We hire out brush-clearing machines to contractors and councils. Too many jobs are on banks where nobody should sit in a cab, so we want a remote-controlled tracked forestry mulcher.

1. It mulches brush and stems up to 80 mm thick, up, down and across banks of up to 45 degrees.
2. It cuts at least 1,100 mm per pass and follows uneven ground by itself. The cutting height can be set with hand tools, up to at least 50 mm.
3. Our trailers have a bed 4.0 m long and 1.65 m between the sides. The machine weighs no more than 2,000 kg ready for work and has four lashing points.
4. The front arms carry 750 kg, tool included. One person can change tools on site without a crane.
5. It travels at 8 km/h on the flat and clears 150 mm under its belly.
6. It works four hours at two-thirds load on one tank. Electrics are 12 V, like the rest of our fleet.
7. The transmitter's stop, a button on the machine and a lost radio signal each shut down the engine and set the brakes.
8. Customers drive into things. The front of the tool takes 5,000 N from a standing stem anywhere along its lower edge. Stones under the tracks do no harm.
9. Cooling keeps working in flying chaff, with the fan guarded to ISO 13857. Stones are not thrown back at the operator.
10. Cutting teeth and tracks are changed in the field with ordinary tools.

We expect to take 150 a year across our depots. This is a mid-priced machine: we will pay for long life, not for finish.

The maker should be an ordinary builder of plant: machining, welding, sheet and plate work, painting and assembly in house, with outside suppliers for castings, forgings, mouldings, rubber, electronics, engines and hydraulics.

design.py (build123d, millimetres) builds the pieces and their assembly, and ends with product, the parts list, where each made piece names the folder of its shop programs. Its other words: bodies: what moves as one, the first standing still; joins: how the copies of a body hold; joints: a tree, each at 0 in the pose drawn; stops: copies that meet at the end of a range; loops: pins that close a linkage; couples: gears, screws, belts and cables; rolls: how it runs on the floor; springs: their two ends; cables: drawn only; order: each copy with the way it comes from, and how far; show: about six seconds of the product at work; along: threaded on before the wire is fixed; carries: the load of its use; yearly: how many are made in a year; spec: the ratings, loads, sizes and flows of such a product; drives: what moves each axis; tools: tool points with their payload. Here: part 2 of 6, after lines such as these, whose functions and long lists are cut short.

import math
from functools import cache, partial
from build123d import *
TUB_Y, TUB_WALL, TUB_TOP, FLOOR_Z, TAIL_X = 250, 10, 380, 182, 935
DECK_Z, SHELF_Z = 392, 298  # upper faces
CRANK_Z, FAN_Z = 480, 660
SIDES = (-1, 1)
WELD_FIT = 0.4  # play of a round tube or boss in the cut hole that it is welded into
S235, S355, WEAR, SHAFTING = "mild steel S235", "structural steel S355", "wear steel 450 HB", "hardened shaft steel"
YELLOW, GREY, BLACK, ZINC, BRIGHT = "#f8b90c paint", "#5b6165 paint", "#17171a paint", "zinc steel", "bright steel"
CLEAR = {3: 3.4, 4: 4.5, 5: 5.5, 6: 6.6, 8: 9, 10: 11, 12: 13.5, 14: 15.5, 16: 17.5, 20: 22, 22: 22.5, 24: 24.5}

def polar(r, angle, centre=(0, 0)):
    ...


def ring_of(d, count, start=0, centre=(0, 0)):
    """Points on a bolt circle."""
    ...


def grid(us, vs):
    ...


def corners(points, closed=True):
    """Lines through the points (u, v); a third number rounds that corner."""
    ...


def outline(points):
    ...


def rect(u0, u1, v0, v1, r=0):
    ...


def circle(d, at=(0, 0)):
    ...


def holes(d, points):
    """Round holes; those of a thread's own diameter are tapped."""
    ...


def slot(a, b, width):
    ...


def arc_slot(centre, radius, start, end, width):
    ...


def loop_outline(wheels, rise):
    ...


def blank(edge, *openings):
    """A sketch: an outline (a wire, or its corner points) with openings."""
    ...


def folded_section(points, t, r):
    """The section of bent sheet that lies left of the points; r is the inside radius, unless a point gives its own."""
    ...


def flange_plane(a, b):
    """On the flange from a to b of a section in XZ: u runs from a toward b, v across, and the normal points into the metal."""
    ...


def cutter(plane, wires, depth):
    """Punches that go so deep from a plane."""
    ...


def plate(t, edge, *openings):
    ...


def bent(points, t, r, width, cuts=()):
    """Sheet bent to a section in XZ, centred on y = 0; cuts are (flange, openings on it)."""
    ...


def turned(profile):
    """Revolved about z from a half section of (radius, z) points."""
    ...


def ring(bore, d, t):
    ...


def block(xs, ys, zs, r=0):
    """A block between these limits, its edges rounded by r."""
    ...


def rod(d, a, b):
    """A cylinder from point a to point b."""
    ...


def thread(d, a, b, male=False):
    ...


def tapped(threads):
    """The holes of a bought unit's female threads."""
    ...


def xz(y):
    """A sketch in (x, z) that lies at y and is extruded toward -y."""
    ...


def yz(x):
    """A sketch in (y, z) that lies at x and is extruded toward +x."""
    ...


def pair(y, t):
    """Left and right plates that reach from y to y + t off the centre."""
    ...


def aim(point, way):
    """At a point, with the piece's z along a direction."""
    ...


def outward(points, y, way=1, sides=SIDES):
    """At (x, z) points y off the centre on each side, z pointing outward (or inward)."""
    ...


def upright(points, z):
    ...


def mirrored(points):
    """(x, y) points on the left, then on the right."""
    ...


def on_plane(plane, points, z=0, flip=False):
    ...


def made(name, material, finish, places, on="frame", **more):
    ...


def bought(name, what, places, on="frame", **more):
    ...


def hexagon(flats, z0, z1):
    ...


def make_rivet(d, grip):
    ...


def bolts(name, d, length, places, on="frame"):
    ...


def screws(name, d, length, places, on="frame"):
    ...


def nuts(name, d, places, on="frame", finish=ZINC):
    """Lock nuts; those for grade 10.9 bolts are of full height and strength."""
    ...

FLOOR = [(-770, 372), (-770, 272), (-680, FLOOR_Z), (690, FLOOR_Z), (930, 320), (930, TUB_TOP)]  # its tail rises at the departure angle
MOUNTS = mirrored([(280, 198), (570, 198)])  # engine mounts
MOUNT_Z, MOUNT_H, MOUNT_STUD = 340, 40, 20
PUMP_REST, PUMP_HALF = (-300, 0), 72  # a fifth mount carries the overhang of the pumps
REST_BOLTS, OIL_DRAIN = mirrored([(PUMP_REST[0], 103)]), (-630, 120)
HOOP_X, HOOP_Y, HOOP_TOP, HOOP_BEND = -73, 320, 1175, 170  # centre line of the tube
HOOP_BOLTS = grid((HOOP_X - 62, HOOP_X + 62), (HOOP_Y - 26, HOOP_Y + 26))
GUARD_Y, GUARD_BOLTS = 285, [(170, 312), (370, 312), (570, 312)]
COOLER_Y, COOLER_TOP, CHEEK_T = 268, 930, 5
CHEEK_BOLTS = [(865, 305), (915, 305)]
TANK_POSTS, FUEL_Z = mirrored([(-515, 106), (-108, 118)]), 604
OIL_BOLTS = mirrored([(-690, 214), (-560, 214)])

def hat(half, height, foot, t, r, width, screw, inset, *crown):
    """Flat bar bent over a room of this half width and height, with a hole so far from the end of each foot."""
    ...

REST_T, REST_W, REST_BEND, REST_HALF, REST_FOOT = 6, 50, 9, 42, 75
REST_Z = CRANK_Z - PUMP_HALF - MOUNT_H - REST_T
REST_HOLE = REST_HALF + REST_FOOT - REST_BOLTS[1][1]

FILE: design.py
PUMP_POST = (REST_HALF, REST_Z - SHELF_Z, REST_FOOT, REST_T, REST_BEND, REST_W, 8, REST_HOLE, CLEAR[10])


@made("Pump post", S235, GREY, [Pos(*PUMP_REST, SHELF_Z) * Rot(0, 0, 90)])
def make_pump_post():
    return hat(*PUMP_POST)


NOSE = [(-828, 540), (-876, 420), (-800, 290)]
NOSE_Y, NOSE_T, HOOD_PIVOT = 180, 6, (-811, 517)
TRAY_Z, TRAY_BACK, STRAP_BOLTS = FLOOR[0][1] + 8, -724, mirrored([(-795, 147)])


@made("Nose cheek", S355, GREY, pair(NOSE_Y - NOSE_T, NOSE_T))
def make_nose_cheek():
    return plate(NOSE_T, [NOSE[0], (*NOSE[1], 6), NOSE[2], (FLOOR[0][0], NOSE[2][1]), (FLOOR[0][0], NOSE[0][1], 8)], circle(CLEAR[8], HOOD_PIVOT))


@made("Battery tray", S355, GREY, [Pos(0, 0, FLOOR[0][1])])
def make_battery_tray():
    return plate(TRAY_Z - FLOOR[0][1], rect(-842, TRAY_BACK, NOSE_T - NOSE_Y, NOSE_Y - NOSE_T), *holes(8, STRAP_BOLTS))


@made("Nose guard", S235, GREY, [Pos()])
def make_nose_guard():
    return bent(NOSE[::-1], 4, 5, 2 * NOSE_Y)


# ---------------------------------------------------------------- roll hoop
HOOP_W, HOOP_H, HOOP_WALL, HOOP_FOOT = 60, 50, 4, DECK_Z + 12
HOOP_PATH = [(-HOOP_Y, HOOP_FOOT), (-HOOP_Y, HOOP_TOP, HOOP_BEND), (HOOP_Y, HOOP_TOP, HOOP_BEND), (HOOP_Y, HOOP_FOOT)]
LAMP_Z, LAMP_SCREWS = HOOP_TOP - HOOP_H / 2, [(HOOP_X, -118), (HOOP_X, 118)]


@made("Roll hoop", S235, GREY, [Pos()])
def make_roll_hoop():
    w, h, wall = HOOP_W / 2, HOOP_H / 2, HOOP_WALL
    section = blank(rect(-w, w, -h, h, 2 * wall), rect(wall - w, w - wall, wall - h, h - wall, wall))
    with BuildPart() as hoop:
        sweep(Pos(HOOP_X, *HOOP_PATH[0]) * section, Plane.YZ.offset(HOOP_X) * Wire(corners(HOOP_PATH, closed=False)))
        add(cutter(Plane.XY.offset(LAMP_Z), holes(4, LAMP_SCREWS), wall), mode=Mode.SUBTRACT)
    return hoop.part


@made("Hoop foot", S355, GREY, upright(mirrored([(HOOP_X, HOOP_Y)]), DECK_Z))
def make_hoop_foot():
    return plate(12, rect(-82, 82, -45, 45, 10), circle(16), *holes(CLEAR[12], [(x - HOOP_X, y - HOOP_Y) for x, y in HOOP_BOLTS]))


@made("Hoop gusset", S355, GREY, [Pos(HOOP_X, s * HOOP_Y, HOOP_FOOT) * Rot(0, 0, angle) * Pos(HOOP_W / 2, 0, 0) * xz(4) for s in SIDES for angle in (0, 180)])
def make_hoop_gusset():
    return plate(8, [(0, 0), (44, 0), (44, 30), (8, 122), (0, 122)])


bolts("Hoop bolt", 12, 25, upright(mirrored(HOOP_BOLTS), HOOP_FOOT))


@bought("Light bar", "LED light bar 12 V 36 W, IP67", [Pos(HOOP_X, 0, LAMP_Z)], material="aluminium", finish="bright aluminium", grams=650)
def make_light_bar():
    with BuildPart() as lamp:
        add(block((-24, 24), (-100, 100), (-52, -12), 5))
        add([block((-14, 14), (s * 99, s * 104), (-44, 0)) for s in SIDES])
        add([block((-14, 14), (s * 99, s * 130), (-4, 0)) for s in SIDES])
        add([block((-25, -21), (y - 10, y + 10), (-43, -21)) for y in range(-84, 85, 24)], mode=Mode.SUBTRACT)
        add(cutter(Plane.XY, holes(CLEAR[4], [(0, y) for _, y in LAMP_SCREWS]), -4), mode=Mode.SUBTRACT)
    return lamp.part


screws("Light bar screw", 4, 8, [aim((x, y, LAMP_Z - 4), (0, 0, -1)) for x, y in LAMP_SCREWS])


# ================================================================ engine and pumps
ENGINE = "diesel engine, 3 cylinders, 1.64 l, 27.5 kW at 3000 rpm, with 12 V starter, glow plugs, alternator, filters, and reversible fan with its rotary air union"
BELL_X, BELL_D, ADAPTER_T, ENGINE_TOP = 110, 356, 15, 812
BELL_BORE, BELL_BOLTS = 314.3, ring_of(333.4, 8, 22.5, (0, CRANK_Z))  # SAE 5 flywheel housing
FLYWHEEL_X, COUPLING_BOLTS = 160, ring_of(222.3, 8, 0, (0, CRANK_Z))  # SAE 7.5 flywheel
SAE_B, SAE_A = (101.6, 146), (82.55, 106.4)  # pump flanges: pilot, bolt spacing
FOOT_Z = MOUNT_Z + MOUNT_H
CLEANER_Y, CLEANER_Z, CLEANER_BRACKET_Y = -142, 916, -232
CLEANER_BOLTS, MANIFOLD_BOLTS = [(375, 985), (375, 860)], [(375, 790), (430, 790)]
SILENCER_Y, SILENCER_Z, SILENCER_FOOT = 165, 900, 800
SILENCER_BOLTS = [(330, 204), (480, 204)]
BUFFER_D = BUFFER_H = 30
BRACE = [(576, ENGINE_TOP + BUFFER_H), (643, ENGINE_TOP + BUFFER_H), (705, COOLER_TOP), (835, COOLER_TOP)]
BRACE_BOLTS = [[(592, y) for y in (-40, 40)], [(812, y) for y in (-40, 40)]]
OIL_FILTER, FILLER_CAP, SPEED_LEVER = (400, 477), (592, 625), (466, -213, 682)
BELT_X, CRANK_PULLEY, FAN_PULLEY, ALTERNATOR_PULLEY = 676, 62, 56, 35
ALTERNATOR, ALTERNATOR_D, ALTERNATOR_XS = (190, 672), 122, (496, 645)
EXHAUST_XS, EXHAUST_Z, EXHAUST_FACE = (262, 360, 458), 672, 127
EXHAUST_BOLTS = grid(EXHAUST_XS, (EXHAUST_Z - 32, EXHAUST_Z + 32))
BELT_ROOF, BELT_BOLTS = 745, [(632, -60), (632, 150)]
ENGINE_THREADS = [
    *[thread(10, (BELL_X, y, z), (BELL_X + 24, y, z)) for y, z in BELL_BOLTS],
    *[thread(8, (x, CLEANER_BRACKET_Y, z), (x, CLEANER_BRACKET_Y + 20, z)) for x, z in MANIFOLD_BOLTS],
    *[thread(8, (x, y, ENGINE_TOP), (x, y, ENGINE_TOP - 24)) for x, y in BRACE_BOLTS[0]],
    *[thread(8, (x, y, BELT_ROOF), (x, y, BELT_ROOF - 16)) for x, y in BELT_BOLTS],
    *[thread(8, (x, EXHAUST_FACE, z), (x, EXHAUST_FACE - 28, z)) for x, z in EXHAUST_BOLTS],
    thread(24, (FILLER_CAP[0], -215, FILLER_CAP[1]), (FILLER_CAP[0], -195, FILLER_CAP[1]))]


@bought("Engine", ENGINE, [Pos()], material="cast iron", finish="#1d1d1f paint", grams=123500, threads=ENGINE_THREADS)
def make_engine():
    bores = (310, 410, 510)
    with BuildPart() as engine:
        add(rod(BELL_D, (BELL_X, 0, CRANK_Z), (215, 0, CRANK_Z)))
        add(block((210, 612), (-115, 115), (395, 722), 10))  # cylinder block
        add(block((255, 590), (-100, 100), (305, 410), 16))  # sump
        add(block((225, 612), (-102, 102), (710, ENGINE_TOP), 6))  # cylinder head
        add(block((240, 565), (-70, 70), (790, 862), 16))  # rocker cover
        add(block((565, 650), (-215, 135), (545, 700), 14))  # gear case
        add(block((600, 650), (-120, 120), (400, 570), 14))
        add(block((425, 580), (-205, -105), (560, 672), 10))  # injection pump and governor
        add([rod(22, (SPEED_LEVER[0] + 6, -200, 625), (SPEED_LEVER[0] + 6, -216, 625)), block((SPEED_LEVER[0], SPEED_LEVER[0] + 12), (-216, -210), (625, SPEED_LEVER[2] + 6), 2)])
        add([rod(14, (x, -165, 660), (x, -165, 722)) for x in (460, 492, 524)])
        add([rod(9, (x, -170, 714), (bore, -95, 730)) for x, bore in zip((460, 492, 524), bores)])
        add(block((195, 455), (CLEANER_BRACKET_Y, -95), (765, 828), 6))  # inlet manifold
        add(block((290, 380), (-235, -110), (708, 735), 6))  # fuel filter on its head
        add(rod(78, (335, -195, 597), (335, -195, 712)))
        add(rod(86, (OIL_FILTER[0], -110, OIL_FILTER[1]), (OIL_FILTER[0], -296, OIL_FILTER[1])))
        add(block((270, 570), (95, 178), (742, SILENCER_FOOT), 8))  # exhaust manifold
        add([block((x - 16, x + 16), (100, EXHAUST_FACE), (EXHAUST_Z - 44, EXHAUST_Z + 44), 3) for x in EXHAUST_XS])
        add([rod(44, (240, 135, EXHAUST_Z), (480, 135, EXHAUST_Z)), *[rod(36, (x, 137, EXHAUST_Z), (x, 137, 750)) for x in (305, 415)]])
        add(block((312, 498), (150, 222), (SILENCER_FOOT - 12, SILENCER_FOOT)))
        add([rod(84, (205, 165, 530), (410, 165, 530)), rod(50, (205, 158, 590), (330, 158, 590))])  # starter
        add(rod(60, (640, 0, FAN_Z), (660, 0, FAN_Z)))  # water pump
        add([block((605, 650), (-86, 100), (690, BELT_ROOF)), block((618, 644), (95, 205), (720, BELT_ROOF))])  # thermostat housing, alternator lug
        add(rod(ALTERNATOR_D, (560, *ALTERNATOR), (660, *ALTERNATOR)), mode=Mode.SUBTRACT)
        add([block((x - 5, x + 5), (-123, 123), (430, 700)) for x in (260, 360, 460)])  # ribs
        add([block((x - 30, x + 30), (math.copysign(90, y), math.copysign(220, y)), (FOOT_Z, FOOT_Z + 14)) for x, y in MOUNTS])
        add([block((x - 30, x + 30), (math.copysign(90, y), math.copysign(140, y)), (FOOT_Z, 428)) for x, y in MOUNTS])
        add([rod(BELL_BORE, (BELL_X, 0, CRANK_Z), (200, 0, CRANK_Z)), rod(50.1, (190, 0, CRANK_Z), (660, 0, CRANK_Z)), rod(20.1, (620, 0, FAN_Z), (660, 0, FAN_Z))], mode=Mode.SUBTRACT)
        add(tapped(ENGINE_THREADS) + cutter(Plane.XY.offset(FOOT_Z), holes(CLEAR[10], MOUNTS), 14) + cutter(Plane.XY.offset(SILENCER_FOOT), holes(CLEAR[10], SILENCER_BOLTS), -12), mode=Mode.SUBTRACT)
    return engine.part


bolts("Exhaust bolt", 8, 25, outward(EXHAUST_BOLTS, EXHAUST_FACE, sides=[1]))


@bought("Alternator", ENGINE, [Pos(0, *ALTERNATOR) * yz(0)], material="aluminium", finish="bright aluminium", grams=4500)
def make_alternator():
    (back, front), r = ALTERNATOR_XS, ALTERNATOR_D / 2
    with BuildPart() as alternator:
        add(turned([(0, back), (50, back, 6), (50, back + 30), (r, back + 34), (r, front), (10.05, front), (10.05, 620), (0, 620)]))
        with PolarLocations(0, 18):
            add([block((r - 5, r + 1), (-4, 4), (x, x + 32)) for x in (back + 40, back + 82)], mode=Mode.SUBTRACT)
    return alternator.part


V_GROOVE = (6.35, 2.2, 12)  # SPA: half its width at the rim and at the root, and its depth


def v_groove(rim, z):
    top, root, deep = V_GROOVE
    return [(rim, z - top), (rim - deep, z - root), (rim - deep, z + root), (rim, z + top)]


def fan_belt_pulley(r):
    """Half section of a pulley for the fan belt; z is the engine's x."""
    return [(r + 3, BELT_X - 15), *v_groove(r + 3, BELT_X), (r + 3, BELT_X + 12)]


FLYWHEEL_THREADS = [thread(8, (y, z - CRANK_Z, FLYWHEEL_X), (y, z - CRANK_Z, FLYWHEEL_X + 18)) for y, z in COUPLING_BOLTS]
ON_CRANK = Pos(0, 0, CRANK_Z) * yz(0)


@bought("Crankshaft", ENGINE, [ON_CRANK], "crank", material="steel", finish="blackened steel", grams=24000, threads=FLYWHEEL_THREADS)
def make_crankshaft():
    with BuildPart() as crank:
        add(turned([(0, FLYWHEEL_X), (145, FLYWHEEL_X), (145, 199.8), (25, 199.8), (25, 650.2), (32, 650.2), (32, BELT_X - 15), *fan_belt_pulley(CRANK_PULLEY), (0, BELT_X + 12)]))
        add(tapped(FLYWHEEL_THREADS), mode=Mode.SUBTRACT)
    return crank.part


BLADE_X, FAN_NOSE, UNION_STEM, UNION_BEARING = 756, 780, (12, 20), (28, 8)
AIR_X, AIR_R = FAN_NOSE + 20, 18  # the air hose runs taut from the shroud to the union's side, between blades and core


def union_stem(play):
    """The union's bearing and stem, from inside the fan's hub to its nose."""
    (d, length), (ring_d, ring_w) = UNION_STEM, UNION_BEARING
    end = FAN_NOSE - length
    return [(0, end - play), (ring_d / 2 + play, end - play), (ring_d / 2 + play, end + ring_w + play), (d / 2 + play, end + ring_w + play), (d / 2 + play, FAN_NOSE)]


@bought("Fan", ENGINE, [Pos(0, 0, FAN_Z) * yz(0)], "fan", material="PA6", finish="black plastic", grams=3200)
def make_fan():  # air in its hub turns the blades over, and springs turn them back
    hub = [(30, BLADE_X - 24), (62, BLADE_X - 24), (62, BLADE_X + 20), (20, FAN_NOSE), *union_stem(0.05)[::-1]]
    with BuildPart() as fan:
        add(turned([(0, 620.2), (10, 620.2), (10, BELT_X - 15), *fan_belt_pulley(FAN_PULLEY), (30, BELT_X + 12), *hub]))
        with Locations([Rot(0, 0, 360 * k / 7) * Pos(126, 0, BLADE_X) * Rot(28, 0, 0) for k in range(7)]):
            Box(140, 76, 4)
    return fan.part


@bought("Rotary union", ENGINE, [Pos(0, 0, FAN_Z) * yz(0)], material="steel", finish=ZINC, grams=260)
def make_rotary_union():  # the still part of the fan's air feed, on its axis; its hose keeps it from turning
    return turned([*union_stem(0), (AIR_R, FAN_NOSE + 2), (AIR_R, AIR_X + 9), (AIR_R - 3, AIR_X + 12), (0, AIR_X + 12)])


@bought("Alternator pulley", ENGINE, [Pos(0, *ALTERNATOR) * yz(0)], "alternator", material="steel", finish=ZINC, grams=600)
def make_alternator_pulley():
    return turned([(0, 620.2), (10, 620.2), (10, BELT_X - 15), *fan_belt_pulley(ALTERNATOR_PULLEY), (0, BELT_X + 12)])


def v_belt(*pulleys):
    """A narrow V-belt in the XY plane, anticlockwise round pulleys that are each (centre, pitch radius)."""
    def loop(rise, z):
        return Pos(0, 0, z) * loop_outline(pulleys, rise)

    top = V_GROOVE[0]
    root = top - 10 * (top - V_GROOVE[1]) / V_GROOVE[2]
    with BuildPart() as belt:
        add(Solid.make_loft([loop(*at) for at in ((-7, -root), (3, -top), (3, top), (-7, root))], ruled=True))
        add(Solid.extrude(Face(loop(-7, -top)), (0, 0, 2 * top)), mode=Mode.SUBTRACT)
    return belt.part


@bought("Fan belt", "V-belt XPA 957", [yz(BELT_X)], material="rubber", finish="black rubber", grams=110)
def make_fan_belt():
    return v_belt(((0, CRANK_Z), CRANK_PULLEY), (ALTERNATOR, ALTERNATOR_PULLEY), ((0, FAN_Z), FAN_PULLEY))


BELT_GUARD, BELT_GUARD_X, BELT_GUARD_W = [(-90, 560), (-90, BELT_ROOF), (245, BELT_ROOF), (245, 600)], 682, 60


@made("Belt guard", S235, BLACK, [Pos(BELT_GUARD_X, 0, 0) * Rot(0, 0, 90)])
def make_belt_guard():  # keeps a hand from above out of the fan belt
    with BuildPart() as guard:
        add(bent(BELT_GUARD, 3, 3, BELT_GUARD_W))
        add(Pos(0, 0, BELT_ROOF) * plate(3, rect(-78, 233, 0, 66, 6), *holes(CLEAR[8], [(y, BELT_GUARD_X - x) for x, y in BELT_BOLTS])))
    return guard.part


bolts("Belt guard bolt", 8, 16, upright(BELT_BOLTS, BELT_ROOF + 3))


@bought("Oil filler cap", "oil filler cap M24 x 1.5", outward([FILLER_CAP], 215, sides=[-1]), material="PA6", finish="#f08a1c plastic", grams=25, threads=[thread(24, (0, 0, 0), (0, 0, -12), male=True)])
def make_oil_filler_cap():
    with BuildPart() as cap:
        add(turned([(0, -12), (12, -12), (12, 0), (26, 0), (26, 8), (0, 10)]))
        add(block((-24, 24), (-4, 4), (6, 20), 2))
    return cap.part


def rubber_mount(d, height, screw, deep, *waist):
    """It has a stud below z = 0, and a tapped hole in its top."""
    r = screw / 2
    return turned([(0, -MOUNT_STUD), (r, -MOUNT_STUD), (r, 0), (d / 2, 0), *waist, (d / 2, height), (r, height), (r, height - deep), (0, height - deep)])


def mount_threads(height, screw, deep):
    return [thread(screw, (0, 0, 0), (0, 0, -MOUNT_STUD), male=True), thread(screw, (0, 0, height), (0, 0, height - deep))]


@bought("Engine mount", "captive rubber mount 60 x 40 with stops at 3 mm each way, M10 stud and M10 nut, NR 55 Shore", [*upright(MOUNTS, MOUNT_Z), aim((*PUMP_REST, CRANK_Z - PUMP_HALF), (0, 0, -1))],
        material="rubber", finish="black rubber", grams=230, threads=mount_threads(MOUNT_H, 10, 14))
def make_engine_mount():
    return rubber_mount(60, MOUNT_H, 10, 14, (30, 4), (24, 4), (24, 14), (30, 14))


bolts("Pump mount bolt", 10, 16, [aim((*PUMP_REST, REST_Z), (0, 0, -1))])
bolts("Pump post bolt", 8, 12, upright(REST_BOLTS, SHELF_Z + REST_T))
bolts("Engine bolt", 10, 25, upright(MOUNTS, FOOT_Z + 14))


def ears(flange, z=CRANK_Z):
    return [(s * flange[1] / 2, z) for s in SIDES]


ADAPTER_D, SPIGOT_L, PILOT_PLAY = BELL_D + 4, 5, 0.05
ADAPTER_HOLES = [(y, z - CRANK_Z) for y, z in BELL_BOLTS]


def adapter_section():
    r, spigot, bore, end = ADAPTER_D / 2, (BELL_BORE - PILOT_PLAY) / 2, (SAE_B[0] + PILOT_PLAY) / 2, ADAPTER_T + SPIGOT_L
    return [(bore + 1, 0), (r, 0), (r, ADAPTER_T), (spigot, ADAPTER_T), (spigot, end - 1), (spigot - 1, end), (bore, end), (bore, 1)]


@made("Pump adapter", S355, BLACK, [ON_CRANK * Pos(0, 0, BELL_X - ADAPTER_T)])
def make_pump_adapter():  # its spigot in the SAE 5 housing and its bore for the SAE B pump are cut in one chucking
    with BuildPart() as adapter:
        add(turned(adapter_section()))
        add(cutter(Plane.XY, [*holes(CLEAR[10], ADAPTER_HOLES), *holes(12, ears(SAE_B, 0))], ADAPTER_T + SPIGOT_L), mode=Mode.SUBTRACT)
    return adapter.part


def forward(x, points):
    return [aim((x, y, z), (-1, 0, 0)) for y, z in points]


bolts("Adapter bolt", 10, 35, forward(BELL_X - ADAPTER_T, BELL_BOLTS))
PUMP_SHAFT, PUMP_SHAFT_L, HUB_X = 22.22, 41, 106


def splined(z0, z1, play=0):
    return hexagon(19 + play, z0, z1)


@bought("Pump coupling", "flange coupling for an SAE 7.5 flywheel, with a splined SAE B hub", [ON_CRANK], "crank", material="PA6", finish="black plastic", grams=2100)
def make_pump_coupling():
    with BuildPart() as coupling:
        add(turned([(0, HUB_X), (36, HUB_X), (36, 140), (70, FLYWHEEL_X - 10), (120.6, FLYWHEEL_X - 10), (120.6, FLYWHEEL_X), (0, FLYWHEEL_X)]))
        add([splined(HUB_X, FLYWHEEL_X, 0.1), *cutter(Plane.XY.offset(140), holes(CLEAR[8], [(y, z - CRANK_Z) for y, z in COUPLING_BOLTS]), 20)], mode=Mode.SUBTRACT)
    return coupling.part


bolts("Coupling bolt", 8, 25, forward(FLYWHEEL_X - 10, COUPLING_BOLTS), "crank")
PUMP_FACES = (BELL_X - ADAPTER_T, -95, -380, -470)  # tool, travel and gear pump, each from its flange forward
TOOL_PUMP = "closed-loop axial piston pump 28 cc, 280 bar, SAE B, with charge pump, 12 V proportional control and through drive"


def pump_threads(length, flange):
    return [thread(10 if flange is SAE_A else 12, (y, 0, -length), (y, 0, 24 - length)) for y, _ in ears(flange)]


def two_bolt_flange(flange, bolt, t=14):
    """An SAE flange below z = 0, with its pilot above."""
    pilot, span = flange
    with BuildPart() as foot:
        extrude(blank([(span / 2 + 28, 0, 14), (0, pilot / 2 + 22, 40), (-span / 2 - 28, 0, 14), (0, -pilot / 2 - 22, 40)], *holes(CLEAR[bolt], ears(flange, 0))), amount=-t)
        add(rod(pilot, (0, 0, 0), (0, 0, 9)))
    return foot.part


def piston_pump(length, sections, following):
    with BuildPart() as pump:
        add(two_bolt_flange(SAE_B, 12))
        add(rod(100, (0, 0, -10), (0, 0, -70)))
        add(block((-86, 86), (-PUMP_HALF, PUMP_HALF), (-length, -62), 10))
        for k in range(sections):
            z = -62 - (length - 62) * (k + 0.5) / sections
            add([block((-45, 45), (65, 108), (z - 35, z + 35), 5), rod(36, (-86, 90, z), (86, 90, z))])  # servo valve and its two solenoids
        add([rod(following[0] + 0.1, (0, 0, -length), (0, 0, 10 - length)), *tapped(pump_threads(length, following))], mode=Mode.SUBTRACT)
    return pump.part


@bought("Tool pump", TOOL_PUMP, [ON_CRANK * Pos(0, 0, PUMP_FACES[0])], material="cast iron", finish=BLACK, grams=21000, threads=pump_threads(PUMP_FACES[0] - PUMP_FACES[1], SAE_B))
def make_tool_pump():
    with BuildPart() as pump:
        add(piston_pump(PUMP_FACES[0] - PUMP_FACES[1], 1, SAE_B))
        add([rod(PUMP_SHAFT + 0.1, (0, 0, 9), (0, 0, -60)), rod(70.1, (0, 0, -60), (0, 0, -140))], mode=Mode.SUBTRACT)
    return pump.part


@bought("Pump shaft", TOOL_PUMP, [ON_CRANK * Pos(0, 0, PUMP_FACES[0])], "crank", material="steel", finish=BRIGHT, grams=2500)
def make_pump_shaft():
    with BuildPart() as shaft:
        add(turned([(0, -139.9), (35, -139.9), (35, -60.1), (PUMP_SHAFT / 2, -60.1), (PUMP_SHAFT / 2, 10), (0, 10)]))
        add(splined(10, PUMP_SHAFT_L))
    return shaft.part


REST_THREAD = [thread(10, *[(0, rise - PUMP_HALF, PUMP_REST[0] - PUMP_FACES[1]) for rise in (0, MOUNT_STUD + 4)])]


@bought("Travel pump", "tandem closed-loop axial piston pump 2 x 21 cc, 350 bar, SAE B, with 20 bar charge pump and 12 V proportional controls", [ON_CRANK * Pos(0, 0, PUMP_FACES[1])],
        material="cast iron", finish=BLACK, grams=32000, threads=pump_threads(PUMP_FACES[1] - PUMP_FACES[2], SAE_A) + REST_THREAD)
def make_travel_pump():
    with BuildPart() as pump:
        add(piston_pump(PUMP_FACES[1] - PUMP_FACES[2], 2, SAE_A))
        add(tapped(REST_THREAD), mode=Mode.SUBTRACT)
    return pump.part


@bought("Gear pump", "gear pump 6 cc, 200 bar, SAE A", [ON_CRANK * Pos(0, 0, PUMP_FACES[2])], material="aluminium", finish="bright aluminium", grams=3000)
def make_gear_pump():
    with BuildPart() as pump:
        add(two_bolt_flange(SAE_A, 10))
        add(block((-38, 38), (-50, 50), (PUMP_FACES[3] - PUMP_FACES[2], -8), 6))
    return pump.part


bolts("Tool pump bolt", 12, 30, forward(PUMP_FACES[0] - 14, ears(SAE_B)))
bolts("Travel pump bolt", 12, 30, forward(PUMP_FACES[1] - 14, ears(SAE_B)))
bolts("Gear pump bolt", 10, 30, forward(PUMP_FACES[2] - 14, ears(SAE_A)))

# ---------------------------------------------------------------- intake and exhaust
CLEANER_THREADS = [thread(8, (x, CLEANER_BRACKET_Y, z), (x, CLEANER_BRACKET_Y + 16, z)) for x, z in CLEANER_BOLTS]


@bought("Air cleaner", "cyclone air cleaner 6 inch, with band, rain cap and outlet elbow", [Pos()], material="PP", finish="#2a2927 plastic", grams=2400, threads=CLEANER_THREADS)
def make_air_cleaner():
    ribs = [(r, x + run) for x in range(308, 360, 12) for r, run in ((80, 0), (83, 1), (83, 6), (80, 7))]
    body = [(0, 190), (28, 190), (28, 222), (72, 226), (80, 236), *ribs, (80, 450), (85, 452), (85, 470), (80, 472), (76, 538), (66, 548), (0, 550)]
    cap = [(0, 60), (30, 60), (30, 112), (33, 112), (33, 124), (28, 124), (28, 138), (80, 138), (73, 170, 5), (52, 174), (24, 196, 10), (0, 196)]
    with BuildPart() as cleaner:
        add(Pos(0, CLEANER_Y, CLEANER_Z) * yz(0) * turned(body))
        add(Pos(275, CLEANER_Y, CLEANER_Z) * turned(cap))
        sweep(Plane((190, CLEANER_Y, CLEANER_Z), z_dir=(-1, 0, 0)) * blank(circle(54)), xz(CLEANER_Y) * Wire(corners([(190, CLEANER_Z), (155, CLEANER_Z, 34), (155, 797, 34), (195, 797)], closed=False)))
        add(block((355, 395), (CLEANER_BRACKET_Y, CLEANER_Y), (CLEANER_Z - 72, CLEANER_Z + 88), 3))  # the band's foot
        with Locations([(355, CLEANER_BRACKET_Y, CLEANER_Z + 24 * k) for k in range(-2, 4)]):  # its ribs
            add(block((-6, 2), (3, 50), (-2, 2)))
        with Locations((155, CLEANER_Y, CLEANER_Z - 54)):  # the elbow's hose clip
            add([rod(58, (0, 0, -6), (0, 0, 6)), rod(10, (-31, -14, 0), (-31, 14, 0))])
        add(Pos(275, CLEANER_Y, CLEANER_Z + 118) * rod(10, (-35, -14, 0), (-35, 14, 0)))  # the screw of the rain cap's clip
        with Locations([Pos(0, CLEANER_Y, CLEANER_Z) * Rot(angle, 0, 0) for angle in (30, 210)]):  # the end cap's catches
            add(block((440, 490), (-7, 7), (76, 91), 2))
        add(Pos(522, CLEANER_Y, CLEANER_Z) * Rot(155, 0, 0) * turned([(0, 60), (15, 60), (15, 88), (20, 88), (20, 96), (4, 122), (0, 122)]))  # dust valve
        add(tapped(CLEANER_THREADS), mode=Mode.SUBTRACT)
    return cleaner.part


@made("Cleaner bracket", S355, GREY, [xz(CLEANER_BRACKET_Y)])
def make_cleaner_bracket():
    return plate(5, [(356, 772, 6), (450, 772, 6), (450, 815, 20), (412, 1006, 6), (356, 1006, 6)], *holes(CLEAR[8], CLEANER_BOLTS + MANIFOLD_BOLTS))


bolts("Cleaner bolt", 8, 16, outward(CLEANER_BOLTS + MANIFOLD_BOLTS, 5 - CLEANER_BRACKET_Y, sides=[-1]))
SHIELD_XS, SHIELD_R, SHIELD_SCREWS = (235, 675), 84, (275, 635)
SILENCER_THREADS = [
    *[thread(6, (x, SILENCER_Y, SILENCER_Z + SHIELD_R), (x, SILENCER_Y, SILENCER_Z + SHIELD_R - 12)) for x in SHIELD_SCREWS],
    *[thread(10, (x, y, SILENCER_FOOT), (x, y, SILENCER_FOOT + 14)) for x, y in SILENCER_BOLTS]]


@bought("Silencer", "exhaust silencer 145 x 470 with spark arrester and manifold flange", [Pos()], material="steel", finish="#2b2b2b paint", grams=6200, threads=SILENCER_THREADS)
def make_silencer():
    y, z, pipe_x, pipe = SILENCER_Y, SILENCER_Z, 150, blank(circle(44), circle(40))
    with BuildPart() as silencer:
        add(Pos(0, y, z) * yz(0) * turned([(0, 208), (56, 212), (72, 224), (72, 670), (56, 682), (0, 686)]))
        sweep(Plane((230, y, z + 25), z_dir=(-1, 0, 0)) * pipe, xz(y) * Wire(corners([(230, z + 25), (pipe_x, z + 25, 45), (pipe_x, 1000)], closed=False)))  # the tail pipe rises,
        sweep(Pos(pipe_x, y, 1000) * pipe, yz(pipe_x) * Wire(corners([(y, 1000), (y, 1068, 55), (y + 58, 1090)], closed=False)))  # and its mouth turns to the right
        add([block((312, 498), (122, 222), (SILENCER_FOOT, SILENCER_FOOT + 14)), rod(48, (420, 150, SILENCER_FOOT), (420, 150, z))])
        add([rod(18, (x, y, z), (x, y, z + SHIELD_R)) for x in SHIELD_SCREWS])
        add(tapped(SILENCER_THREADS), mode=Mode.SUBTRACT)
    return silencer.part


bolts("Silencer bolt", 10, 25, [aim((x, y, SILENCER_FOOT - 12), (0, 0, -1)) for x, y in SILENCER_BOLTS])


def square_holes(size, points):
    return [rect(u - size / 2, u + size / 2, v - size / 2, v + size / 2) for u, v in points]

@made("Heat shield", "stainless steel 304", "#6a6c6e paint", [Pos(sum(SHIELD_XS) / 2, SILENCER_Y, SILENCER_Z) * Rot(0, 0, 90)])
def make_heat_shield():
    corner, half = SHIELD_R / math.cos(math.radians(22.5)), (SHIELD_XS[1] - SHIELD_XS[0]) / 2
    section = [polar(corner, 202.5 - 45 * k) for k in range(6)]
    side = math.dist(*section[:2])
    vents = grid((side / 2 - 18, side / 2, side / 2 + 18), range(-198, 199, 22))
    fixings = [(side / 2, x - sum(SHIELD_XS) / 2) for x in SHIELD_SCREWS]
    top = [*square_holes(10, [at for at in vents if all(math.dist(at, screw) > 16 for screw in fixings)]), *holes(CLEAR[6], fixings)]
    return bent(section, 1.5, 2, 2 * half, [(0, square_holes(10, vents)), (1, square_holes(10, vents)), (2, top), (3, square_holes(10, vents))])


screws("Shield screw", 6, 10, upright([(x, SILENCER_Y) for x in SHIELD_SCREWS], SILENCER_Z + SHIELD_R + 1.5))

# ---------------------------------------------------------------- cooler and guards
COOLER_XS, CHEEK_XS = (752, 905), (845, TAIL_X)
COOLER_BOLTS = [(890, z) for z in (450, 570, 716, 862)]
FAN_GUARD_SCREWS = [(765, z) for z in (455, 555, 655, 755, 850)]
CAP_BOLTS = [(875, y) for y in (-235, -80, 80, 235)]
HINGE_ZS, HINGE_GAP = (482, 794), 2
HINGE_SCREWS = [z + dz for z in HINGE_ZS for dz in (-20, 20)]
SHROUD_Y, SHROUD_TOP, TAB_BOLTS, TAB_T = -200, 878, [(792, 499), (792, 833)], 5
SHROUD_SCREWS = [(765, SHROUD_Y + s * 54) for s in SIDES]
COWL_X, COWL_D, COWL_BORE = 724, 456, 416
COWL_BOLTS = [polar((COWL_D + COWL_BORE) / 4, angle) for angle in (-70, 70)]  # on each half of the finger guard
COWL_HALVES = [Pos(0, 0, FAN_Z) * yz(COWL_X - 2) * Rot(0, 0, angle) for angle in (180, 0)]
COOLER_THREADS = [
    *[thread(6, (COWL_X, s * y, FAN_Z + z), (COWL_X + 14, s * y, FAN_Z + z)) for s in SIDES for y, z in COWL_BOLTS],
    *[thread(8, (x, s * COOLER_Y, z), (x, s * (COOLER_Y - 16), z)) for s in SIDES for x, z in COOLER_BOLTS],
    *[thread(8, (x, s * (COOLER_Y + TAB_T), z), (x, s * (COOLER_Y - 14), z)) for s in SIDES for x, z in TAB_BOLTS],
    *[thread(6, (x, s * COOLER_Y, z), (x, s * (COOLER_Y - 14), z)) for s in SIDES for x, z in FAN_GUARD_SCREWS],
    *[thread(8, (x, y, COOLER_TOP), (x, y, COOLER_TOP - 16)) for x, y in CAP_BOLTS + BRACE_BOLTS[1]],
    *[thread(6, (x, y, SHROUD_TOP), (x, y, SHROUD_TOP - 14)) for x, y in SHROUD_SCREWS]]


@bought("Cooler", "combined water and oil cooler 536 x 530, with fan shroud", [Pos()], material="aluminium", finish="#232325 paint", grams=19000, threads=COOLER_THREADS)
def make_cooler():
    with BuildPart() as cooler:
        add(block((790, COOLER_XS[1]), (-COOLER_Y, COOLER_Y), (DECK_Z + 8, COOLER_TOP), 4))
        add(block((COOLER_XS[0], 795), (-COOLER_Y, COOLER_Y), (DECK_Z + 18, SHROUD_TOP)))
        add([block((808, 826), (s * 260, s * (COOLER_Y + 5)), (430, 900), 2) for s in SIDES])  # seams of the side tanks
        add([block((x - 12, 820), (s * 260, s * (COOLER_Y + TAB_T)), (z - 18, z + 18), 1) for s in SIDES for x, z in TAB_BOLTS])  # tabs for the shroud
        add([rod(40, (795, -215, 905), (770, -215, 905)), rod(34, (815, -150, 925), (815, -150, 948)), rod(62, (815, -150, 948), (815, -150, 960))])  # top hose stub, filler cap
        add(rod(COWL_D, (COWL_X, 0, FAN_Z), (COOLER_XS[0], 0, FAN_Z)))
        add([rod(COWL_BORE, (COWL_X, 0, FAN_Z), (826, 0, FAN_Z)), rod(7, (AIR_X, 0, DECK_Z), (AIR_X, 0, FAN_Z))], mode=Mode.SUBTRACT)  # the fan's room, and the way of its air hose
        add([block((826, COOLER_XS[1]), (y - 4, y + 4), (440, 890)) for y in range(-228, 229, 12)], mode=Mode.SUBTRACT)  # between the core's tubes
        add(tapped(COOLER_THREADS), mode=Mode.SUBTRACT)
    return cooler.part


FINGER_SLOT, FINGER_WEB, FINGER_SPOKE = 5.5, 2, 8  # ISO 13857 allows slots of 6 at 10 from the blades, which sweep 14 behind the guard's face


@made("Finger guard", S235, BLACK, COWL_HALVES)
def make_finger_guard():  # in halves, to close round the fan's shaft
    slots = []
    for r in [60 + k * (FINGER_SLOT + FINGER_WEB) for k in range(20)]:
        span, margin = 60 if r < 110 else 30, math.degrees((FINGER_SLOT + FINGER_SPOKE) / 2 / r)
        slots += [arc_slot((0, 0), r, start + margin, start + span - margin, FINGER_SLOT) for start in range(-90, 90, span)]
    with BuildPart() as half:
        extrude(blank(circle(COWL_D), circle(76), *slots, *holes(CLEAR[6], COWL_BOLTS)), amount=2)
        split(bisect_by=Plane.YZ.offset(0.5))
    return half.part


bolts("Finger guard bolt", 6, 12, [half * aim((*at, 0), (0, 0, -1)) for half in COWL_HALVES for at in COWL_BOLTS])


def footed_wall(y, t, top, toe, length):
    """An upright wall with a foot that points to -y; its inner face lies y off the centre."""
    with BuildPart() as wall:
        extrude(Plane.YZ * folded_section([(-toe, DECK_Z), (-y, DECK_Z), (-y, top)], t, t), amount=length / 2, both=True)
    return wall.part


CHEEK_X = sum(CHEEK_XS) / 2


@made("Cooler cheek", S235, GREY, [Pos(CHEEK_X, 0, 0) * Rot(0, 0, angle) for angle in (0, 180)])
def make_cooler_cheek():
    with BuildPart() as cheek:
        add(footed_wall(COOLER_Y, CHEEK_T, COOLER_TOP, 320, CHEEK_XS[1] - CHEEK_XS[0]))
        add(cutter(Plane.XZ.offset(COOLER_Y), [*holes(CLEAR[8], [(x - CHEEK_X, z) for x, z in COOLER_BOLTS]), *holes(5, grid((-30, 30), HINGE_SCREWS))], CHEEK_T), mode=Mode.SUBTRACT)
        add(cutter(Plane.XY.offset(DECK_Z), holes(CLEAR[8], [(x - CHEEK_X, -y) for x, y in CHEEK_BOLTS]), CHEEK_T), mode=Mode.SUBTRACT)
    return cheek.part


@made("Cooler cap", S355, GREY, [Pos()])
def make_cooler_cap():  # its upstand meets the screen box
    front = 852
    return bent([(front, COOLER_TOP), (TAIL_X, COOLER_TOP), (TAIL_X, COOLER_TOP + 22)], 3, 4, 2 * (COOLER_Y + CHEEK_T), [(0, holes(CLEAR[8], [(x - front, y) for x, y in CAP_BOLTS]))])


@made("Cooler brace", S235, GREY, [Pos()])
def make_cooler_brace():
    slope = math.dist(*BRACE[1:3])
    feet = [holes(CLEAR[8], [(x - start[0], y) for x, y in points]) for points, start in zip(BRACE_BOLTS, BRACE[::2])]
    return bent(BRACE, 5, 6, 130, [(0, feet[0]), (1, [rect(35, slope - 35, -38, 38, 12)]), (2, feet[1])])


bolts("Cooler bolt", 8, 16, outward(COOLER_BOLTS, COOLER_Y + CHEEK_T))
bolts("Shroud bolt", 8, 16, outward(TAB_BOLTS, COOLER_Y + TAB_T))
bolts("Cheek bolt", 8, 16, upright(mirrored(CHEEK_BOLTS), DECK_Z + CHEEK_T))
bolts("Cooler cap bolt", 8, 16, upright(CAP_BOLTS, COOLER_TOP + 3))
bought("Brace buffer", "silicone buffer mount 30 x 30 M8, stud 20 mm and tapped hole, 40 Shore, to 200 C", upright(BRACE_BOLTS[0], ENGINE_TOP), material="silicone", finish="black rubber", grams=53,
       threads=mount_threads(BUFFER_H, 8, 8))(partial(rubber_mount, BUFFER_D, BUFFER_H, 8, 8))  # they let the engine move without straining the cooler
bolts("Buffer bolt", 8, 12, upright(BRACE_BOLTS[0], BRACE[0][1] + 5))
bolts("Brace bolt", 8, 16, upright(BRACE_BOLTS[1], COOLER_TOP + 5))


@made("Fan guard", S235, GREY, pair(COOLER_Y, 2))
def make_fan_guard():
    edge = [(590, 402), (778, 402), (778, 874), (668, 874), (590, 812), (590, 700), (628, 680, 12), (628, 600, 12), (590, 580)]
    vents = [(x, z) for x, z in grid(range(606, 745, 19), range(424, 860, 19)) if (x > 640 or not 570 < z < 712) and z < 800 + 0.8 * (x - 590)]
    return plate(2, edge, *square_holes(10, vents), *holes(CLEAR[6], FAN_GUARD_SCREWS))


SHROUD_HOOD = [(612, 828), (670, SHROUD_TOP), (780, SHROUD_TOP)]


@made("Fan guard top", S235, GREY, [Pos(0, SHROUD_Y, 0)])
def make_fan_guard_top():
    rows = range(-57, 58, 19)
    top = [*square_holes(10, grid((22, 41, 60), rows)), *holes(CLEAR[6], [(x - SHROUD_HOOD[1][0], y - SHROUD_Y) for x, y in SHROUD_SCREWS])]
    return bent(SHROUD_HOOD, 2, 2, 136, [(0, square_holes(10, grid((16, 35, 54), rows))), (1, top)])


screws("Fan guard screw", 6, 12, outward(FAN_GUARD_SCREWS, COOLER_Y + 2) + upright(SHROUD_SCREWS, SHROUD_TOP + 2))
GUARD_XS, GUARD_TOP, GUARD_T = (135, 605), 603, 3


def guard_slots(keep_off):
    """Slots at 45 degrees that fill the guard and keep off its round openings, each (centre, radius)."""
    def free(x, z):
        return 440 < z < GUARD_TOP - 36 and 165 + 0.3 * (z - 440) < x < 575 - 0.45 * (z - 440) and all(math.dist((x, z), at) > r + 16 for at, r in keep_off)

    slots = []
    for start in range(60, 580, 34):
        run = []
        for rise in range(0, 140, 2):
            if free(start + rise, 436 + rise):
                run.append((start + rise, 436 + rise))
                continue
            if len(run) > 6:
                slots.append(slot(run[0], run[-1], 11))
            run = []
    return slots


def engine_guard(openings):
    front, back = GUARD_XS
    edge = [(front, 380), (back, 380), (back, 450, 20), (540, GUARD_TOP, 10), (front + 28, GUARD_TOP, 10), (front, 520, 20)]
    with BuildPart() as guard:
        add(footed_wall(GUARD_Y, GUARD_T, GUARD_TOP + 10, 328, 4 * back))
        extrude(Plane.XZ * blank(edge, *guard_slots(openings), *[circle(2 * r, at) for at, r in openings]), amount=400, mode=Mode.INTERSECT)
        add(cutter(Plane.XY.offset(DECK_Z), holes(CLEAR[8], [(x, -y) for x, y in GUARD_BOLTS]), GUARD_T), mode=Mode.SUBTRACT)
    return guard.part


@made("Left engine guard", S235, GREY, [Pos()])
def make_left_engine_guard():
    return engine_guard([(OIL_FILTER, 50), ((330, 567), 24)])


@made("Right engine guard", S235, GREY, [Pos()])
def make_right_engine_guard():
    with BuildPart() as guard:
        add(engine_guard([]))
        mirror(about=Plane.XZ, mode=Mode.REPLACE)
    return guard.part


bolts("Guard bolt", 8, 16, upright(mirrored(GUARD_BOLTS), DECK_Z + GUARD_T))

# ---------------------------------------------------------------- screen box, a door that swings off the cooler
SCREEN_X, SCREEN_T, MESH_T = TAIL_X + HINGE_GAP, 2, 0.8
SCREEN_Y = COOLER_Y + CHEEK_T - SCREEN_T
SCREEN = [(SCREEN_X, 380), (1008, 380), (1242, 980), (1196, 1050), (1004, 1050), (972, 978), (SCREEN_X, 950)]
SCREEN_WINDOWS = [[(984, 735), (1190, 922), (1207, 970), (1178, 1015), (1016, 1015), (984, 945)], [(984, 705), (1060, 585), (1175, 880)], [(984, 668), (984, 460), (1012, 460), (1050, 562)]]
SIDE_MESH = [(966, 430), (1019, 430), (1230, 977), (1190, 1040), (1011, 1040), (966, 950)]
SIDE_RIVETS = [(974, 560), (974, 720), (974, 880), (1020, 1028), (1100, 1028), (1183, 1026), (1206, 938), (1139, 766), (1058, 556), (998, 445), (1084, 811), (1020, 630)]
SCREEN_PANELS = {  # flange of the shell, where the mesh starts and ends on it, the windows and the rivets
    "Back": (1, (45, 605), [(u, u + 247, v, v + 216) for u in (66, 337) for v in (-228, 12)], grid((54, 325, 596), (-240, 0, 240))),
    "Top": (3, (7, 185), [(u, u + 70, -228, 228) for u in (16, 106)], [(96, 0), *grid((20, 96, 172), (-240, 240))]),
    "Front": (4, (7, 72), [(14, 48, -228, 228)], grid([60], (-170, 0, 170)))}
HINGE_MIDDLE, LEAF_SCREW, CATCH_BODIES = TAIL_X + HINGE_GAP / 2, 16, ["lower catch", "upper catch"]
HINGE_X = HINGE_MIDDLE + LEAF_SCREW


def panel_rivets(name):
    return SCREEN_PANELS[name][3]


def panel_plane(name):
    k = SCREEN_PANELS[name][0]
    return flange_plane(SCREEN[k], SCREEN[k + 1])


@made("Screen side", S235, YELLOW, pair(SCREEN_Y, SCREEN_T), "screen")
def make_screen_side():
    edge = [SCREEN[0], *[(*p, 4) for p in SCREEN[1:-1]], SCREEN[-1]]
    return plate(SCREEN_T, edge, *[outline([(*p, 4) for p in window]) for window in SCREEN_WINDOWS], *holes(4.2, SIDE_RIVETS), *holes(CLEAR[5], [(HINGE_X, z) for z in HINGE_SCREWS]))


@made("Screen shell", S235, YELLOW, [Pos()], "screen")
def make_screen_shell():
    cuts = [(k, [*[rect(*window, 6) for window in windows], *holes(4.2, rivets)]) for k, _, windows, rivets in SCREEN_PANELS.values()]
    return bent(SCREEN, SCREEN_T, 2, 2 * SCREEN_Y, cuts)


MESH = {"on": "screen", "material": "steel", "finish": "#c9c6c0 paint", "flexible": True}


@bought("Side mesh", "epoxy-coated wire mesh, 1 mm openings, cut to 280 x 600", pair(SCREEN_Y - MESH_T, MESH_T), grams=170, **MESH)
def make_side_mesh():
    return plate(MESH_T, SIDE_MESH, *holes(4.2, SIDE_RIVETS))


def panel_mesh(name):
    return plate(MESH_T, rect(*SCREEN_PANELS[name][1], -252, 252), *holes(4.2, panel_rivets(name)))


bought("Back mesh", "epoxy-coated wire mesh, 1 mm openings, cut to 560 x 504", on_plane(panel_plane("Back"), [(0, 0)], SCREEN_T), grams=420, **MESH)(partial(panel_mesh, "Back"))
bought("Top mesh", "epoxy-coated wire mesh, 1 mm openings, cut to 178 x 504", on_plane(panel_plane("Top"), [(0, 0)], SCREEN_T), grams=135, **MESH)(partial(panel_mesh, "Top"))
bought("Front mesh", "epoxy-coated wire mesh, 1 mm openings, cut to 65 x 504", on_plane(panel_plane("Front"), [(0, 0)], SCREEN_T), grams=50, **MESH)(partial(panel_mesh, "Front"))
bought("Mesh rivet", "RIVET 4x2.8", outward(SIDE_RIVETS, SCREEN_Y + SCREEN_T) + [place for name in SCREEN_PANELS for place in on_plane(panel_plane(name), panel_rivets(name), flip=True)], "screen", finish=ZINC)(partial(make_rivet, 4, SCREEN_T + MESH_T))
SCREEN_OUT, SCREEN_RANGE = SCREEN_Y + SCREEN_T, 99.5  # open, its bottom flange meets the deck
HINGE_PLACES, CATCH_PLACES = [outward([(HINGE_MIDDLE, z) for z in HINGE_ZS], SCREEN_OUT, sides=[s]) for s in SIDES]
HINGE, CATCH, STAINLESS = "butt hinge 56 x 64, stainless", "rubber draw latch 100 mm with bracket, 300 N", {"material": "stainless steel 304", "finish": BRIGHT}
KNUCKLE_Z, CATCH_PIN, CATCH_FORK, CATCH_RANGE = 6, (-LEAF_SCREW, 11), 28, 184


def leaf(s, edge=4):
    """A plate on the cooler's cheek (-1) or on the door (1)."""
    return plate(3, rect(*sorted((s * edge, s * 28)), -32, 32, 3), *holes(CLEAR[5], grid([s * LEAF_SCREW], (-20, 20))))


def upright_pin(d, at, start, end):
    return rod(d, (at[0], start, at[1]), (at[0], end, at[1]))


@bought("Fixed leaf", HINGE, HINGE_PLACES, grams=60, **STAINLESS)
def make_fixed_leaf():
    with BuildPart() as hinge:
        add([leaf(-1, 6), upright_pin(5, (0, KNUCKLE_Z), -31, 31)])
        add([part for s in SIDES for part in (upright_pin(11, (0, KNUCKLE_Z), s * 10.5, s * 31), block((-8, 0), (s * 10.5, s * 31), (0, 3)))])
    return hinge.part


@bought("Moving leaf", HINGE, HINGE_PLACES, "screen", grams=50, **STAINLESS)
def make_moving_leaf():
    with BuildPart() as hinge:
        add([leaf(1, 7), upright_pin(11, (0, KNUCKLE_Z), -10.4, 10.4), block((2, 9), (-10.4, 10.4), (0, 3))])
        add(upright_pin(5.1, (0, KNUCKLE_Z), -11, 11), mode=Mode.SUBTRACT)
    return hinge.part


@bought("Catch bracket", CATCH, CATCH_PLACES, grams=40, **STAINLESS)
def make_catch_bracket():
    with BuildPart() as bracket:
        add([leaf(-1), upright_pin(5, CATCH_PIN, -9, 9), *[block((-23, -9), (s * 6.6, s * 9), (0, 17)) for s in SIDES]])
    return bracket.part


@bought("Catch strap", CATCH, CATCH_PLACES, CATCH_BODIES, material="rubber EPDM", finish="black rubber", grams=20)
def make_catch_strap():  # stretched, with its knob behind the keeper's fork
    u, z = CATCH_PIN
    with BuildPart() as strap:
        add([upright_pin(14, CATCH_PIN, -6.5, 6.5), block((u, 75), (-4, 4), (z - 4, z + 4)), upright_pin(14, (CATCH_FORK + 6.5, z), -11, 11), upright_pin(12, (75, z), -20, 20)])
        add(upright_pin(5.1, CATCH_PIN, -7, 7), mode=Mode.SUBTRACT)
    return strap.part


@bought("Catch keeper", "keeper for a rubber draw latch", CATCH_PLACES, "screen", grams=35, **STAINLESS)
def make_catch_keeper():
    with BuildPart() as keeper:
        add([leaf(1), *[block((CATCH_FORK - 3, CATCH_FORK), (s * 4.5, s * 12), (0, 24)) for s in SIDES]])
    return keeper.part


screws("Cheek screw", 5, 8, outward([(HINGE_MIDDLE - LEAF_SCREW, z) for z in HINGE_SCREWS], SCREEN_OUT + 3))
screws("Hinge screw", 5, 12, outward([(HINGE_X, z) for z in HINGE_SCREWS], SCREEN_OUT + 3), "screen")
nuts("Hinge nut", 5, outward([(HINGE_X, z) for z in HINGE_SCREWS], SCREEN_Y, -1), "screen")


# ================================================================ tanks and valves
OIL_XS, OIL_Y, OIL_TOP, OIL_T = (-720, -531), 196, 672, 4
OIL_X, OIL_FLOOR = sum(OIL_XS) / 2, SHELF_Z + OIL_T
SIGHT_PORT = (160, 630)  # the tank is filled to this glass, with 23 litres; the gauge on its side shows and signals a loss
GAUGE_SCREWS, RETURN_PORT = [(-632, 362), (-632, 489)], (-596, 600)
SUCTION_PORTS = [(y, 335) for y in (-70, 0, 70)]  # for the travel pump, the gear pump and the tool pump
COOLER_PORT, RELIEF_PORT = (-160, 345), (-160, 440)  # the cases' oil comes back here, behind the baffle
NECK_D, NECK_BORE, NECK_H, OIL_NECK_Y = 48, 40, 20, -130
BOSS_D, BOSS_H, PORT_HOLE = 40, 16, 25
HAND_HOLE, HAND_HOLE_Y, HAND_FLANGE, HAND_FLANGE_T, HAND_BOLTS = 120, 40, 170, 10, ring_of(146, 6, 30)


@made("Oil tank base", S235, GREY, [Pos(0, 0, SHELF_Z)])
def make_oil_tank_base():
    return plate(OIL_T, rect(OIL_XS[0] - 3, OIL_XS[1] + 3, -232, 232, 10), *holes(CLEAR[8], OIL_BOLTS), circle(PORT_HOLE, OIL_DRAIN))


DROP_D, DROP_WALL, DROP_BEND, DROP_Y, DROP_END = 25, 2, 40, -118, 340


@made("Oil tank shell", S235, GREY, [Pos(OIL_X, 0, 0) * Rot(0, 0, 90)])
def make_oil_tank_shell():  # top and left side; a U would be too deep for the brake
    section = [(OIL_Y, OIL_TOP), (-OIL_Y, OIL_TOP), (-OIL_Y, OIL_FLOOR)]
    port, *screws = [(OIL_TOP - z, OIL_X - x) for x, z in (RETURN_PORT, *GAUGE_SCREWS)]
    top = [circle(NECK_BORE, (OIL_Y - OIL_NECK_Y, 0)), circle(HAND_HOLE, (OIL_Y - HAND_HOLE_Y, 0))]
    return bent(section, OIL_T, 5, OIL_XS[1] - OIL_XS[0] - 2 * OIL_T, [(0, top), (1, [circle(DROP_D + WELD_FIT, port), *holes(CLEAR[10], screws)])])


@made("Oil tank side", S235, GREY, [xz(OIL_Y)])
def make_oil_tank_side():
    return plate(OIL_T, rect(OIL_XS[0] + OIL_T, OIL_XS[1] - OIL_T, OIL_FLOOR, OIL_TOP - OIL_T))


def oil_tank_end(ports):
    return plate(OIL_T, [(-OIL_Y, OIL_FLOOR), (OIL_Y, OIL_FLOOR), (OIL_Y, OIL_TOP), (-OIL_Y, OIL_TOP, 9)], *holes(PORT_HOLE, ports))


@made("Oil tank front", S235, GREY, [yz(OIL_XS[0])])
def make_oil_tank_front():
    return oil_tank_end([SIGHT_PORT])


@made("Oil tank back", S235, GREY, [yz(OIL_XS[1] - OIL_T)])
def make_oil_tank_back():
    return oil_tank_end([*SUCTION_PORTS, COOLER_PORT, RELIEF_PORT])


DROP_PATH = [(-OIL_Y, RETURN_PORT[1]), (DROP_Y, RETURN_PORT[1], DROP_BEND), (DROP_Y, DROP_END)]


@made("Drop pipe", S235, BRIGHT, [Pos(RETURN_PORT[0], 0, 0)])
def make_drop_pipe():  # brings the return in under the oil
    with BuildPart() as pipe:
        sweep(Plane((0, *DROP_PATH[0]), z_dir=(0, 1, 0)) * blank(circle(DROP_D), circle(DROP_D - 2 * DROP_WALL)), Plane.YZ * Wire(corners(DROP_PATH, closed=False)))
    return pipe.part


@made("Baffle", S235, BRIGHT, [Pos(OIL_X, 0, OIL_FLOOR) * xz(-99)])
def make_baffle():  # sends the return up and over, so that it sheds its air before it comes to the strainers
    half = (OIL_XS[1] - OIL_XS[0]) / 2 - OIL_T
    return plate(3, [(s * u, z) for s in SIDES for u, z in ((half - 15, 0), (half, 15), (half, 150))[::s]])


ON_HAND_HOLE, GASKET_T, GASKET_GAP, HAND_COVER_T = Pos(OIL_X, HAND_HOLE_Y, OIL_TOP + HAND_FLANGE_T), 2, 1.6, 4


@made("Cleaning flange", S235, GREY, [Pos(OIL_X, HAND_HOLE_Y, OIL_TOP)])
def make_cleaning_flange():
    return plate(HAND_FLANGE_T, circle(HAND_FLANGE), circle(HAND_HOLE), *holes(6, HAND_BOLTS))


@bought("Cleaning gasket", f"flat gasket {HAND_HOLE} x {HAND_FLANGE} x {GASKET_T} with 6 holes, nbr", [ON_HAND_HOLE], material="rubber", finish="black rubber", grams=28)
def make_cleaning_gasket():
    return plate(GASKET_T, circle(HAND_FLANGE), circle(HAND_HOLE), *holes(CLEAR[6], HAND_BOLTS))


@made("Cleaning cover", S235, GREY, [ON_HAND_HOLE * Pos(0, 0, GASKET_GAP)])
def make_cleaning_cover():
    return plate(HAND_COVER_T, circle(HAND_FLANGE), *holes(CLEAR[6], HAND_BOLTS))


bolts("Cleaning cover bolt", 6, 12, [ON_HAND_HOLE * place for place in upright(HAND_BOLTS, GASKET_GAP + HAND_COVER_T)])
FUEL_Y, FUEL_T, FUEL_XS = 195, 3, (-498, -128)  # 28 litres
FUEL_FLOOR = FUEL_Z + 4
FUEL = [(FUEL_XS[1], FUEL_FLOOR), (FUEL_XS[1], 876), (FUEL_XS[0], 748), (FUEL_XS[0], FUEL_FLOOR)]  # it follows the hood
FUEL_NECKS, FUEL_DRAIN, PICK_UP_L = [(90, 0), (262, 0)], (-460, 150), 184  # the necks, down the roof, are for the filler and the pick-up
ELBOW_PORT = aim((RETURN_PORT[0], -OIL_Y, RETURN_PORT[1]), (0, -1, 0)) * Rot(0, 0, -38)
UNION_PORTS, STRAINER_PORTS = [aim((OIL_XS[1], *at), (1, 0, 0)) for at in SUCTION_PORTS], forward(OIL_XS[1] - OIL_T, SUCTION_PORTS)
CASE_PORTS = [aim((OIL_XS[1], *at), (1, 0, 0)) for at in (COOLER_PORT, RELIEF_PORT)]
GLASS_PORTS, DRAIN_PORTS = forward(OIL_XS[0], [SIGHT_PORT]), [aim((*at, z), (0, 0, -1)) for at, z in ((OIL_DRAIN, SHELF_Z), (FUEL_DRAIN, FUEL_Z))]
NECKS = [Pos(OIL_X, OIL_NECK_Y, OIL_TOP), *on_plane(flange_plane(*FUEL[1:3]), FUEL_NECKS, flip=True)]


@made("Fuel tank base", S235, GREY, [Pos(0, 0, FUEL_Z)])
def make_fuel_tank_base():
    (front, back), side = FUEL_XS, FUEL_Y + 6
    half = [(-527, 126), (front - 8, 126), (front - 8, side), (back + 12, side), (back + 12, 140), (-95, 140)]
    return plate(4, [(x, s * y, 4) for s in SIDES for x, y in half[::-s]], *holes(CLEAR[8], TANK_POSTS), circle(PORT_HOLE, FUEL_DRAIN))


@made("Fuel tank shell", S235, GREY, [Pos()])
def make_fuel_tank_shell():
    return bent(FUEL, FUEL_T, 3, 2 * (FUEL_Y - FUEL_T), [(1, holes(NECK_BORE, FUEL_NECKS))])


@made("Fuel tank end", S235, GREY, pair(FUEL_Y - FUEL_T, FUEL_T))
def make_fuel_tank_end():
    return plate(FUEL_T, [FUEL[0], (*FUEL[1], 6), (*FUEL[2], 6), FUEL[3]])


POT_D, POT_WALL, POT_H, POT_INLET, POT_INLET_Z = 101.6, 2, 70, 6, 6


@made("Swirl pot", S235, BRIGHT, [Pos(sum(FUEL_XS) / 2, 0, FUEL_FLOOR)])
def make_swirl_pot():  # the return keeps it full round the pick-up, on any slope
    with BuildPart() as pot:
        add(ring(POT_D - 2 * POT_WALL, POT_D, POT_H))
        add(rod(POT_INLET, (0, 0, POT_INLET_Z), (POT_D, 0, POT_INLET_Z)), mode=Mode.SUBTRACT)
    return pot.part


@made("Port boss", S355, GREY, [ELBOW_PORT, *UNION_PORTS, *STRAINER_PORTS, *GLASS_PORTS, *DRAIN_PORTS, *CASE_PORTS])
def make_port_boss():
    return ring(24, BOSS_D, BOSS_H)


def on_bosses(ports, rise=0):
    return [port * Pos(0, 0, BOSS_H + rise) for port in ports]


@bought("Filler neck", "weld-on filler neck M48 x 2", NECKS, material=S235, finish=GREY, grams=85, threads=[thread(NECK_D, (0, 0, NECK_H - 12), (0, 0, NECK_H), male=True)])
def make_filler_neck():
    return ring(NECK_BORE, NECK_D, NECK_H)


CAP_PLACES, CAP_THREAD = [neck * Pos(0, 0, NECK_H) for neck in NECKS], [thread(NECK_D, (0, 0, -12), (0, 0, 0))]


@bought("Filler cap", "screw cap M48 x 2, with NBR seal and tilt-safe breather", CAP_PLACES[:2], material="aluminium", finish=BLACK, grams=110, threads=CAP_THREAD)
def make_filler_cap():
    return turned([(NECK_D / 2, -12), (31, -12), (31, 4), (27, 8), (0, 8), (0, 0), (NECK_D / 2, 0)])


def hose_tail(s, run):
    """A point on the line of the pick-up's feed (-1) or return (1) tail."""
    return (*polar(run, 180 - 25 * s, (0, 14 * s)), 10)


@bought("Fuel pick-up", "fuel tank unit 200 long with level sender, feed and return pipes, NBR seal and union nut M48 x 2", CAP_PLACES[2:], material="aluminium", finish="bright aluminium", grams=290, threads=CAP_THREAD)
def make_fuel_pick_up():
    end = -NECK_H - PICK_UP_L
    with BuildPart() as unit:
        add([make_filler_cap(), rod(16, (0, 0, 14), (0, 0, end + 6))])
        add([pipe for s in SIDES for pipe in (rod(8, (0, 14 * s, 14), (0, 14 * s, end + 15 * (1 + s))), rod(7, hose_tail(s, 0), hose_tail(s, 45)))])
    return unit.part


FITTING = {"material": "steel", "finish": ZINC, "threads": [thread(24, (0, 0, 0), (0, 0, -13), male=True)]}
ELBOW_RISE, ELBOW_REACH, ELBOW_STUB, CHECK_L, UNION_L, RELIEF_L = 20, 26, 13, 74, 30, 50
ELBOW_ARM = Pos(0, 0, ELBOW_RISE) * yz(ELBOW_REACH)


@bought("Tank elbow", "adjustable elbow M24 x 1.5, with sealing ring", on_bosses([ELBOW_PORT]), material="steel", finish=ZINC, grams=190,
        threads=[*FITTING["threads"], thread(24, (ELBOW_REACH, 0, ELBOW_RISE), (ELBOW_REACH + ELBOW_STUB, 0, ELBOW_RISE), male=True)])
def make_tank_elbow():
    with BuildPart() as elbow:
        add(turned([(0, -13), (12, -13), (12, 0), (19, 0), (19, 7), (16, 7), (16, 32), (12, 37), (0, 37)]))
        add(ELBOW_ARM * turned([(0, -ELBOW_REACH), (12.5, -ELBOW_REACH), (12.5, 0), (12, 0), (12, ELBOW_STUB), (0, ELBOW_STUB)]))
    return elbow.part


CHECK_THREAD = [thread(24, (0, 0, 0), (0, 0, ELBOW_STUB + 2))]
